**Hand-over after customer visit: discharge cup for an RF ion source**

The customer builds plasma coating machines. He needs a round, open, electrically insulating cup that encloses the discharge in the ion source. Gas enters at the centre of its back and ions leave through grids across its mouth. Cups wear and are replaced: 500 a year.

**What it fits**
- Seat: stainless ring, 200.5 mm bore. It alone centres the cup.
- Spring fingers push the cup's mouth end from behind against a flat retainer ring, with 50 N in all. Allow for half of that on one finger 10 mm wide. They need 2.5 mm of overhang, at least 1 mm of it flat.
- The retainer needs a face at least 5 mm wide, flat within 0.2 mm.
- Gas tip: 5 mm diameter, on the seat's axis within 0.1 mm. It reaches into the cup's back and must never touch it. The open area round it may be 30 mm² at most.
- Seat and fingers run up to 300 K above room temperature.

**Size**
- At most 95 mm from the retainer face to the back.
- Mouth at least 165 mm clear; at least 1.8 litres inside.
- At most 0.8 kg. It is lifted out by hand along its axis.

**Duty**
- Up to 1,000 W at 2 or 13.56 MHz from a coil outside the cup, switched on from cold.
- 500 °C continuously.
- Wholly inside the vacuum: 1e-7 mbar base, 200 °C bake, under 1 mbar across the cup. No trapped gas.
- Argon and oxygen plasma. Deposits must cling between services, not flake.

**Our side**
We are a technical glass and ceramics works with furnaces, presses, slip casting, flame working, CNC grinding, drilling, blasting and coating. Our suppliers offer powders, billets, tube, plate, rod, metal parts and moulds.

## Design

## What the source asks of the cup

The seat is steel and the cup must be an insulator, so they grow differently. The preload acts only at the mouth end, and the rest of the cup carries little more than its own weight. Three cases set the sizes and the material:

- **Hot float.** The seat's bore grows by 200.5 × 17e-6 × 300 = 1.02 mm. The cup moves sideways in it, and the gas tip must still stand clear.
- **Uneven preload.** 25 N lands on 10 mm of the edge.
- **Plasma heat.** If half of 1,000 W reaches the cup, it must radiate 500 W from about 0.078 m² of outside surface. At an emissivity of 0.75 and with surroundings near room temperature that gives about 360 °C, an estimate still to be tested. Hot surroundings raise it.

## Which insulator, and how to get a cup from it

| Choice | Option | Result |
|---|---|---|
| Material | **Fused quartz** | 2.20 g/cm³, 0.55e-6 per K, 1,100 °C continuously: taken |
| | Alumina | even with 3 mm walls, 236 cm³ × 3.9 = 0.92 kg, over the limit; it also expands over ten times as much when switched on from cold |
| | Borosilicate glass | long-term limit near 450 °C, below the 500 °C asked |
| Body | **Tube with a disc welded on** | uses stock at finished thickness: taken |
| | Ground from a billet | 200 × 82 mm is 2,576 cm³ for a cup of 310 cm³: 88% ground away |
| Edge for the fingers | **Rim worked from the tube's own end** | its extra glass equals 2.3 mm of tube length: taken |
| | Tube of 200 × 7 mm, ground down below the rim | 44% of the section ground away over nearly the whole height |
| | Separate ring welded on | a second seam, in the section that carries the preload |

At 500 a year, about ten a week, this is batch work on a glass lathe. No mould is needed.

## Thickness and height

Wall and floor are both 4 mm. Equal sections heat and cool alike at the seam. At 5 mm, and at the height chosen below, the cup would weigh about 0.84 kg, over the limit. At 3 mm it would lose a quarter of the glass that plasma and cleaning can wear away.

The tube is 194 mm outside and 186 mm inside. To hold 1.8 litres the inside must be just over 66 mm deep, and the source allows 95 mm overall. I take 82 mm overall, which leaves 78 mm inside: 27,170 mm² × 78 mm = 2.1 litres.

## A rim that floats

The rim is 200 mm in diameter, which leaves 0.25 mm a side in the cold seat. Hot, the float is (0.5 + 1.02 − 0.03) / 2 = 0.75 mm. A rigid clamp would set steel that grows by 1 mm against glass that grows by 0.03 mm, so the fingers' sprung preload suits the cup.

The rim is 3 mm thick. A 0.8 mm radius joins its underside to the wall, and 0.5 mm chamfers guard its free edges against chipping. The flat faces left are:

- top: from 187 to 199 mm diameter, 6 mm wide
- underside: from 195.6 to 199 mm diameter, 1.7 mm wide

The tube's outside varies by up to 1 mm either way. The smallest tube gives the longest lever, 2.2 mm from the end of the neck radius to the outer edge of the flat. The stress there is 25 × 2.2 / (10 × 3² / 6) = 3.7 MPa. With 1.5 for the notch it is 5.5 MPa, against a design stress of 6.8 MPa. A 2 mm rim would reach 8.3 MPa before any notch factor.

## The hole round the gas tip

The room needed on each side is 0.75 mm of float, 0.1 mm for the tip's position and 0.1 mm for the hole's own: 0.95 mm. The hole must therefore be at least 6.9 mm. An 8 mm hole would leave 30.6 mm² open round the tip, just over the limit. A 7 mm hole, as drawn, leaves 1.0 mm a side and 19 mm². That spares only 0.05 mm for the rim's tolerance and tilt, so the hole must be opened to 7.5 mm before release: 1.25 mm a side and 24.5 mm². The model doesn't have this yet.

The 0.1 mm on the hole holds only if rim and hole are finished in one chucking, so the hole is drilled after welding.

## A seam without a crevice

The floor is as large as the tube's outside, and the tube's square end butts on it. A disc set inside the bore would have to fit each tube's varying bore and could leave a crevice that traps gas.

The floor's upper edge is bevelled 2.5 mm at 45°. This opens a groove to the flame and leaves a land 1.5 mm wide under the tube. Over the tube's tolerance the land stays between 1 and 2 mm. The root is pushed shut molten. The groove is then filled flush with quartz rod, and a 2 mm fillet is laid inside from the mouth. Groove and fillet take about 2,390 mm³ of glass, or 0.76 m of 2 mm rod before waste.

## Pieces and processes

| Piece | Material | Process | What it asks of the shape |
|---|---|---|---|
| Wall, 1 | quartz glass | tube sawn square; welded and rim tooled on the glass lathe; rim and outside bead ground | narrow rim without holes; 0.5 mm of grinding stock a side on the rim; a root that can be reached from the mouth |
| Floor, 1 | quartz glass | disc cut from 4 mm plate, bevelled; core-drilled after welding | stock thickness and drill size; both ends of the hole chamfered |

The finished cup is grit-blasted matt with silicon carbide, so that deposits have a rough face to cling to. Rim and hole are masked and stay matt as ground. All faces are within reach of the blast.

The glass we buy is 194 × 4 mm tube, 4 mm plate and 2 mm rod, all of fused quartz. The retainer, fingers, seat and gas tip belong to the customer.

## From tube to packed cup

1. Saw the tube; cut and bevel the disc; wash both and the rod.
2. Centre the disc on the tube, melt both faces while apart and push them together.
3. Fill the groove and lay the inside fillet.
4. Hold the cup by its foot and tool the rim.
5. Wash, anneal near 1,150 °C, cool slowly and check for stress in the polariscope.
6. Grind rim and bead, drill the hole in the same chucking, and chamfer.
7. Mask, blast, wash, measure and pack.

Annealing comes before grinding, so any movement in the furnace is ground out of the rim.

## Check against the brief

| Target | Verdict |
|---|---|
| 200.5 mm seat | met: 200 mm rim, free hot and cold |
| Overhang 2.5 mm, 1 mm of it flat | open: 3 and 1.7 mm as drawn, but 2.5 and 1.2 mm with the largest tube, which leaves nothing for the rim's own tolerance; tube over 194.5 mm must be sorted out, to keep 2.75 mm |
| Retainer face 5 mm wide | met: 6 mm; 5.5 mm with the largest tube |
| Retainer face flat within 0.2 mm | to be tested; ground to 0.1 mm |
| Never touches the 5 mm tip | open: 0.05 mm left at the hot extreme, before the rim's own tolerance and any tilt of the cup; 0.3 mm with the 7.5 mm hole |
| At most 30 mm² round the tip | met: 19 mm², or 24.5 mm² with the larger hole |
| Height 95 mm | met: 82 mm |
| Mouth 165 mm, 1.8 litres | met: 186 mm, 2.1 litres |
| At most 0.8 kg | met: 310 cm³ × 2.20 = 0.68 kg |
| 50 N, half on one finger | met: 5.5 MPa against 6.8 MPa |
| 500 °C continuously | met: quartz throughout, seam included, bears 1,100 °C |
| 1,000 W, switched on from cold | to be tested |
| 1e-7 mbar, 200 °C bake, no trapped gas | to be tested; there are no blind holes, and a first seam is to be sectioned to prove full fusion |
| Under 1 mbar across the cup | met: under 0.1 MPa in the floor |
| Argon and oxygen plasma; deposits cling | to be tested in service |
| Lifts out along its axis | met: nothing below the rim is wider than it |
| 500 a year | to be tested: ten a week suits batch work, but the lathe hours are not yet known |

Weak spots, the first two still open:

- **The tip's clearance is thin.** A rim 0.1 mm undersize would use it up, so the cup can't be released with the 7 mm hole. A thicker tip needs a larger hole still.
- **The fingers' flat is narrow.** Their contact circle must be checked on the customer's drawing.
- **All 50 N on one finger would overstress the rim.** The customer's fingers must share the preload.
- **The floor is no vacuum wall.** One bar would give at least 0.75 × 0.1 × (93/4)² = 41 MPa.
- **Fluorine plasma and hot alkali attack the glass.** Salt from bare hands starts crystal patches when hot, so the cup is handled in gloves.

design.py (build123d, millimetres) builds the pieces and their assembly, and ends with product, the parts list, where each made piece names the folder of its shop programs. Its other words: joins: how the copies of a body hold; order: each copy with the way it comes from, and how far; part_of: the larger machine; yearly: how many are made in a year; spec: the ratings, loads, sizes and flows of such a product.

FILE: design.py
"""A bevelled disc is flame-welded onto the end of a tube, both at their finished thickness, and the rim is turned out.
The cup is then annealed, ground at rim, seam and hole, and grit-blasted matt."""
from build123d import *


RIM_D = 200  # no flange standard; it alone centres the cup, in the source's spacer ring
RIM_T = 3  # between the source's spring fingers and its retainer
BODY_D = 194  # the tube as drawn, within 1; nothing fits on it
HEIGHT = 82
WALL_T = 4
FLOOR_T = 4
HOLE_D = 7  # stands clear round the gas isolator's tip
CORNER_R = 2  # inside, from floor to wall: the weld's fillet, as the flame leaves it
CHAMFER = 0.5  # on every free edge, against chipping
NECK_R = 0.8  # under the rim
ROOT = 1.5  # the land on which the tube's square end butts against the floor

BORE_D = BODY_D - 2 * WALL_T
LEDGE_Z = HEIGHT - RIM_T
BEVEL = WALL_T - ROOT  # 45 degrees round the floor: opens the seam to flame and filler rod
SEAM_Z = FLOOR_T - BEVEL

MATERIAL = "quartz glass"
FINISH = "frosted glass"


def circles(builder, d):
    """The round edges of this diameter, lowest first."""
    rounds = builder.edges().filter_by(GeomType.CIRCLE)
    return rounds.filter_by(lambda edge: abs(2 * edge.radius - d) < 0.01).sort_by(Axis.Z)


def make_wall():
    """A square-cut length of tube with the rim at its mouth. The weld's filler is drawn with it."""
    with BuildPart() as wall:
        with BuildSketch(Plane.XY.offset(FLOOR_T)):
            Circle(BODY_D / 2)
        extrude(amount=LEDGE_Z - FLOOR_T)
        with BuildSketch(Plane.XY.offset(LEDGE_Z)):
            Circle(RIM_D / 2)
        extrude(amount=RIM_T)
        Hole(BORE_D / 2)
        fillet(circles(wall, BODY_D).last, NECK_R)
        chamfer([circles(wall, BORE_D).last, *circles(wall, RIM_D)], CHAMFER)
        with BuildSketch(Plane.XZ):  # the filler: flush in the groove outside, a fillet inside
            Polygon((BODY_D / 2 - BEVEL, FLOOR_T), (BODY_D / 2, SEAM_Z), (BODY_D / 2, FLOOR_T), align=None)
            with Locations((BORE_D / 2 - CORNER_R, FLOOR_T + CORNER_R)):
                Rectangle(CORNER_R, CORNER_R, align=(Align.MIN, Align.MAX))
                Circle(CORNER_R, mode=Mode.SUBTRACT)
        revolve(axis=Axis.Z)
    return wall.part


def make_floor():
    """A flat disc with the gas hole, bevelled for the weld."""
    with BuildPart() as floor:
        with BuildSketch():
            Circle(BODY_D / 2)
        extrude(amount=FLOOR_T)
        Hole(HOLE_D / 2)
        chamfer(circles(floor, BODY_D).last, BEVEL)
        chamfer([circles(floor, BODY_D).first, *circles(floor, HOLE_D)], CHAMFER)
    return floor.part


if __name__ == "__main__":
    wall, floor = make_wall(), make_floor()
    assembly = Compound(children=[
        Location((0, 0, 0)) * wall,  # Wall-1
        Location((0, 0, 0)) * floor,  # Floor-1
    ])

product = {
    "name": "Frosted fused quartz cup",
    "yearly": 500,
    "part_of": "RF ion source of a plasma coating machine",
    "pieces": {
        "Wall": {"folder": "wall", "material": MATERIAL, "finish": FINISH},
        "Floor": {"folder": "floor", "material": MATERIAL, "finish": FINISH},
    },
    # Oxy-hydrogen flame on the glass lathe: the root is pushed shut molten, then quartz rod is laid in from both sides
    "joins": [["Floor-1", "Wall-1", "weld"]],
    # The blanks are welded before annealing, grinding and drilling; here they go together as finished
    "order": [{"put": ["Wall-1"]}, {"put": ["Floor-1"], "from": [0, 0, -1], "travel": 30}],
    "spec": {
        "size": [RIM_D, RIM_D, HEIGHT],
        "grams": 680,
        "mates": [  # to the machine builder's drawing, by no standard
            ["Wall-1", "retainer face", [0, 0, HEIGHT], [0, 0, 1]],
            ["Wall-1", "spring finger ledge", [0, 0, LEDGE_Z], [0, 0, -1]],
            ["Wall-1", "rim edge in the spacer", [0, 0, LEDGE_Z], [0, 0, -1]],
            ["Floor-1", "gas isolator hole", [0, 0, 0], [0, 0, -1]],
        ],
        # What the cup asks of its source: the rim floats 0.25 cold and 0.75 hot, so the tip needs 1 of room
        "host": {"spacer_bore": RIM_D + 0.5, "largest_isolator_tip": HOLE_D - 2},
        "hole_off_centre": 0.1,  # at most: rim and hole are finished in one chucking
        "vacuum": ["Wall-1", "Floor-1"],  # wholly inside the vacuum: the flat floor would not bear 1 bar
        "mbar": 1e-7,
        "bake_c": 200,
        "wetted": ["Wall-1", "Floor-1"],
        "meets": ["Ar plasma", "O2 plasma"],
        "flows": [{"of": "argon", "bar": 0.001, "in": [0, 0, CHAMFER], "out": [0, 0, LEDGE_Z], "bore": HOLE_D}],
        "range_c": [20, 1200],
        "continuous_c": 1100,  # 500 W of plasma heat bring it to some 360
        "loads": [{"on": "Wall-1", "newtons": 50, "way": [0, 0, -1], "at": [BODY_D / 2, 0, HEIGHT]}],
    },
}
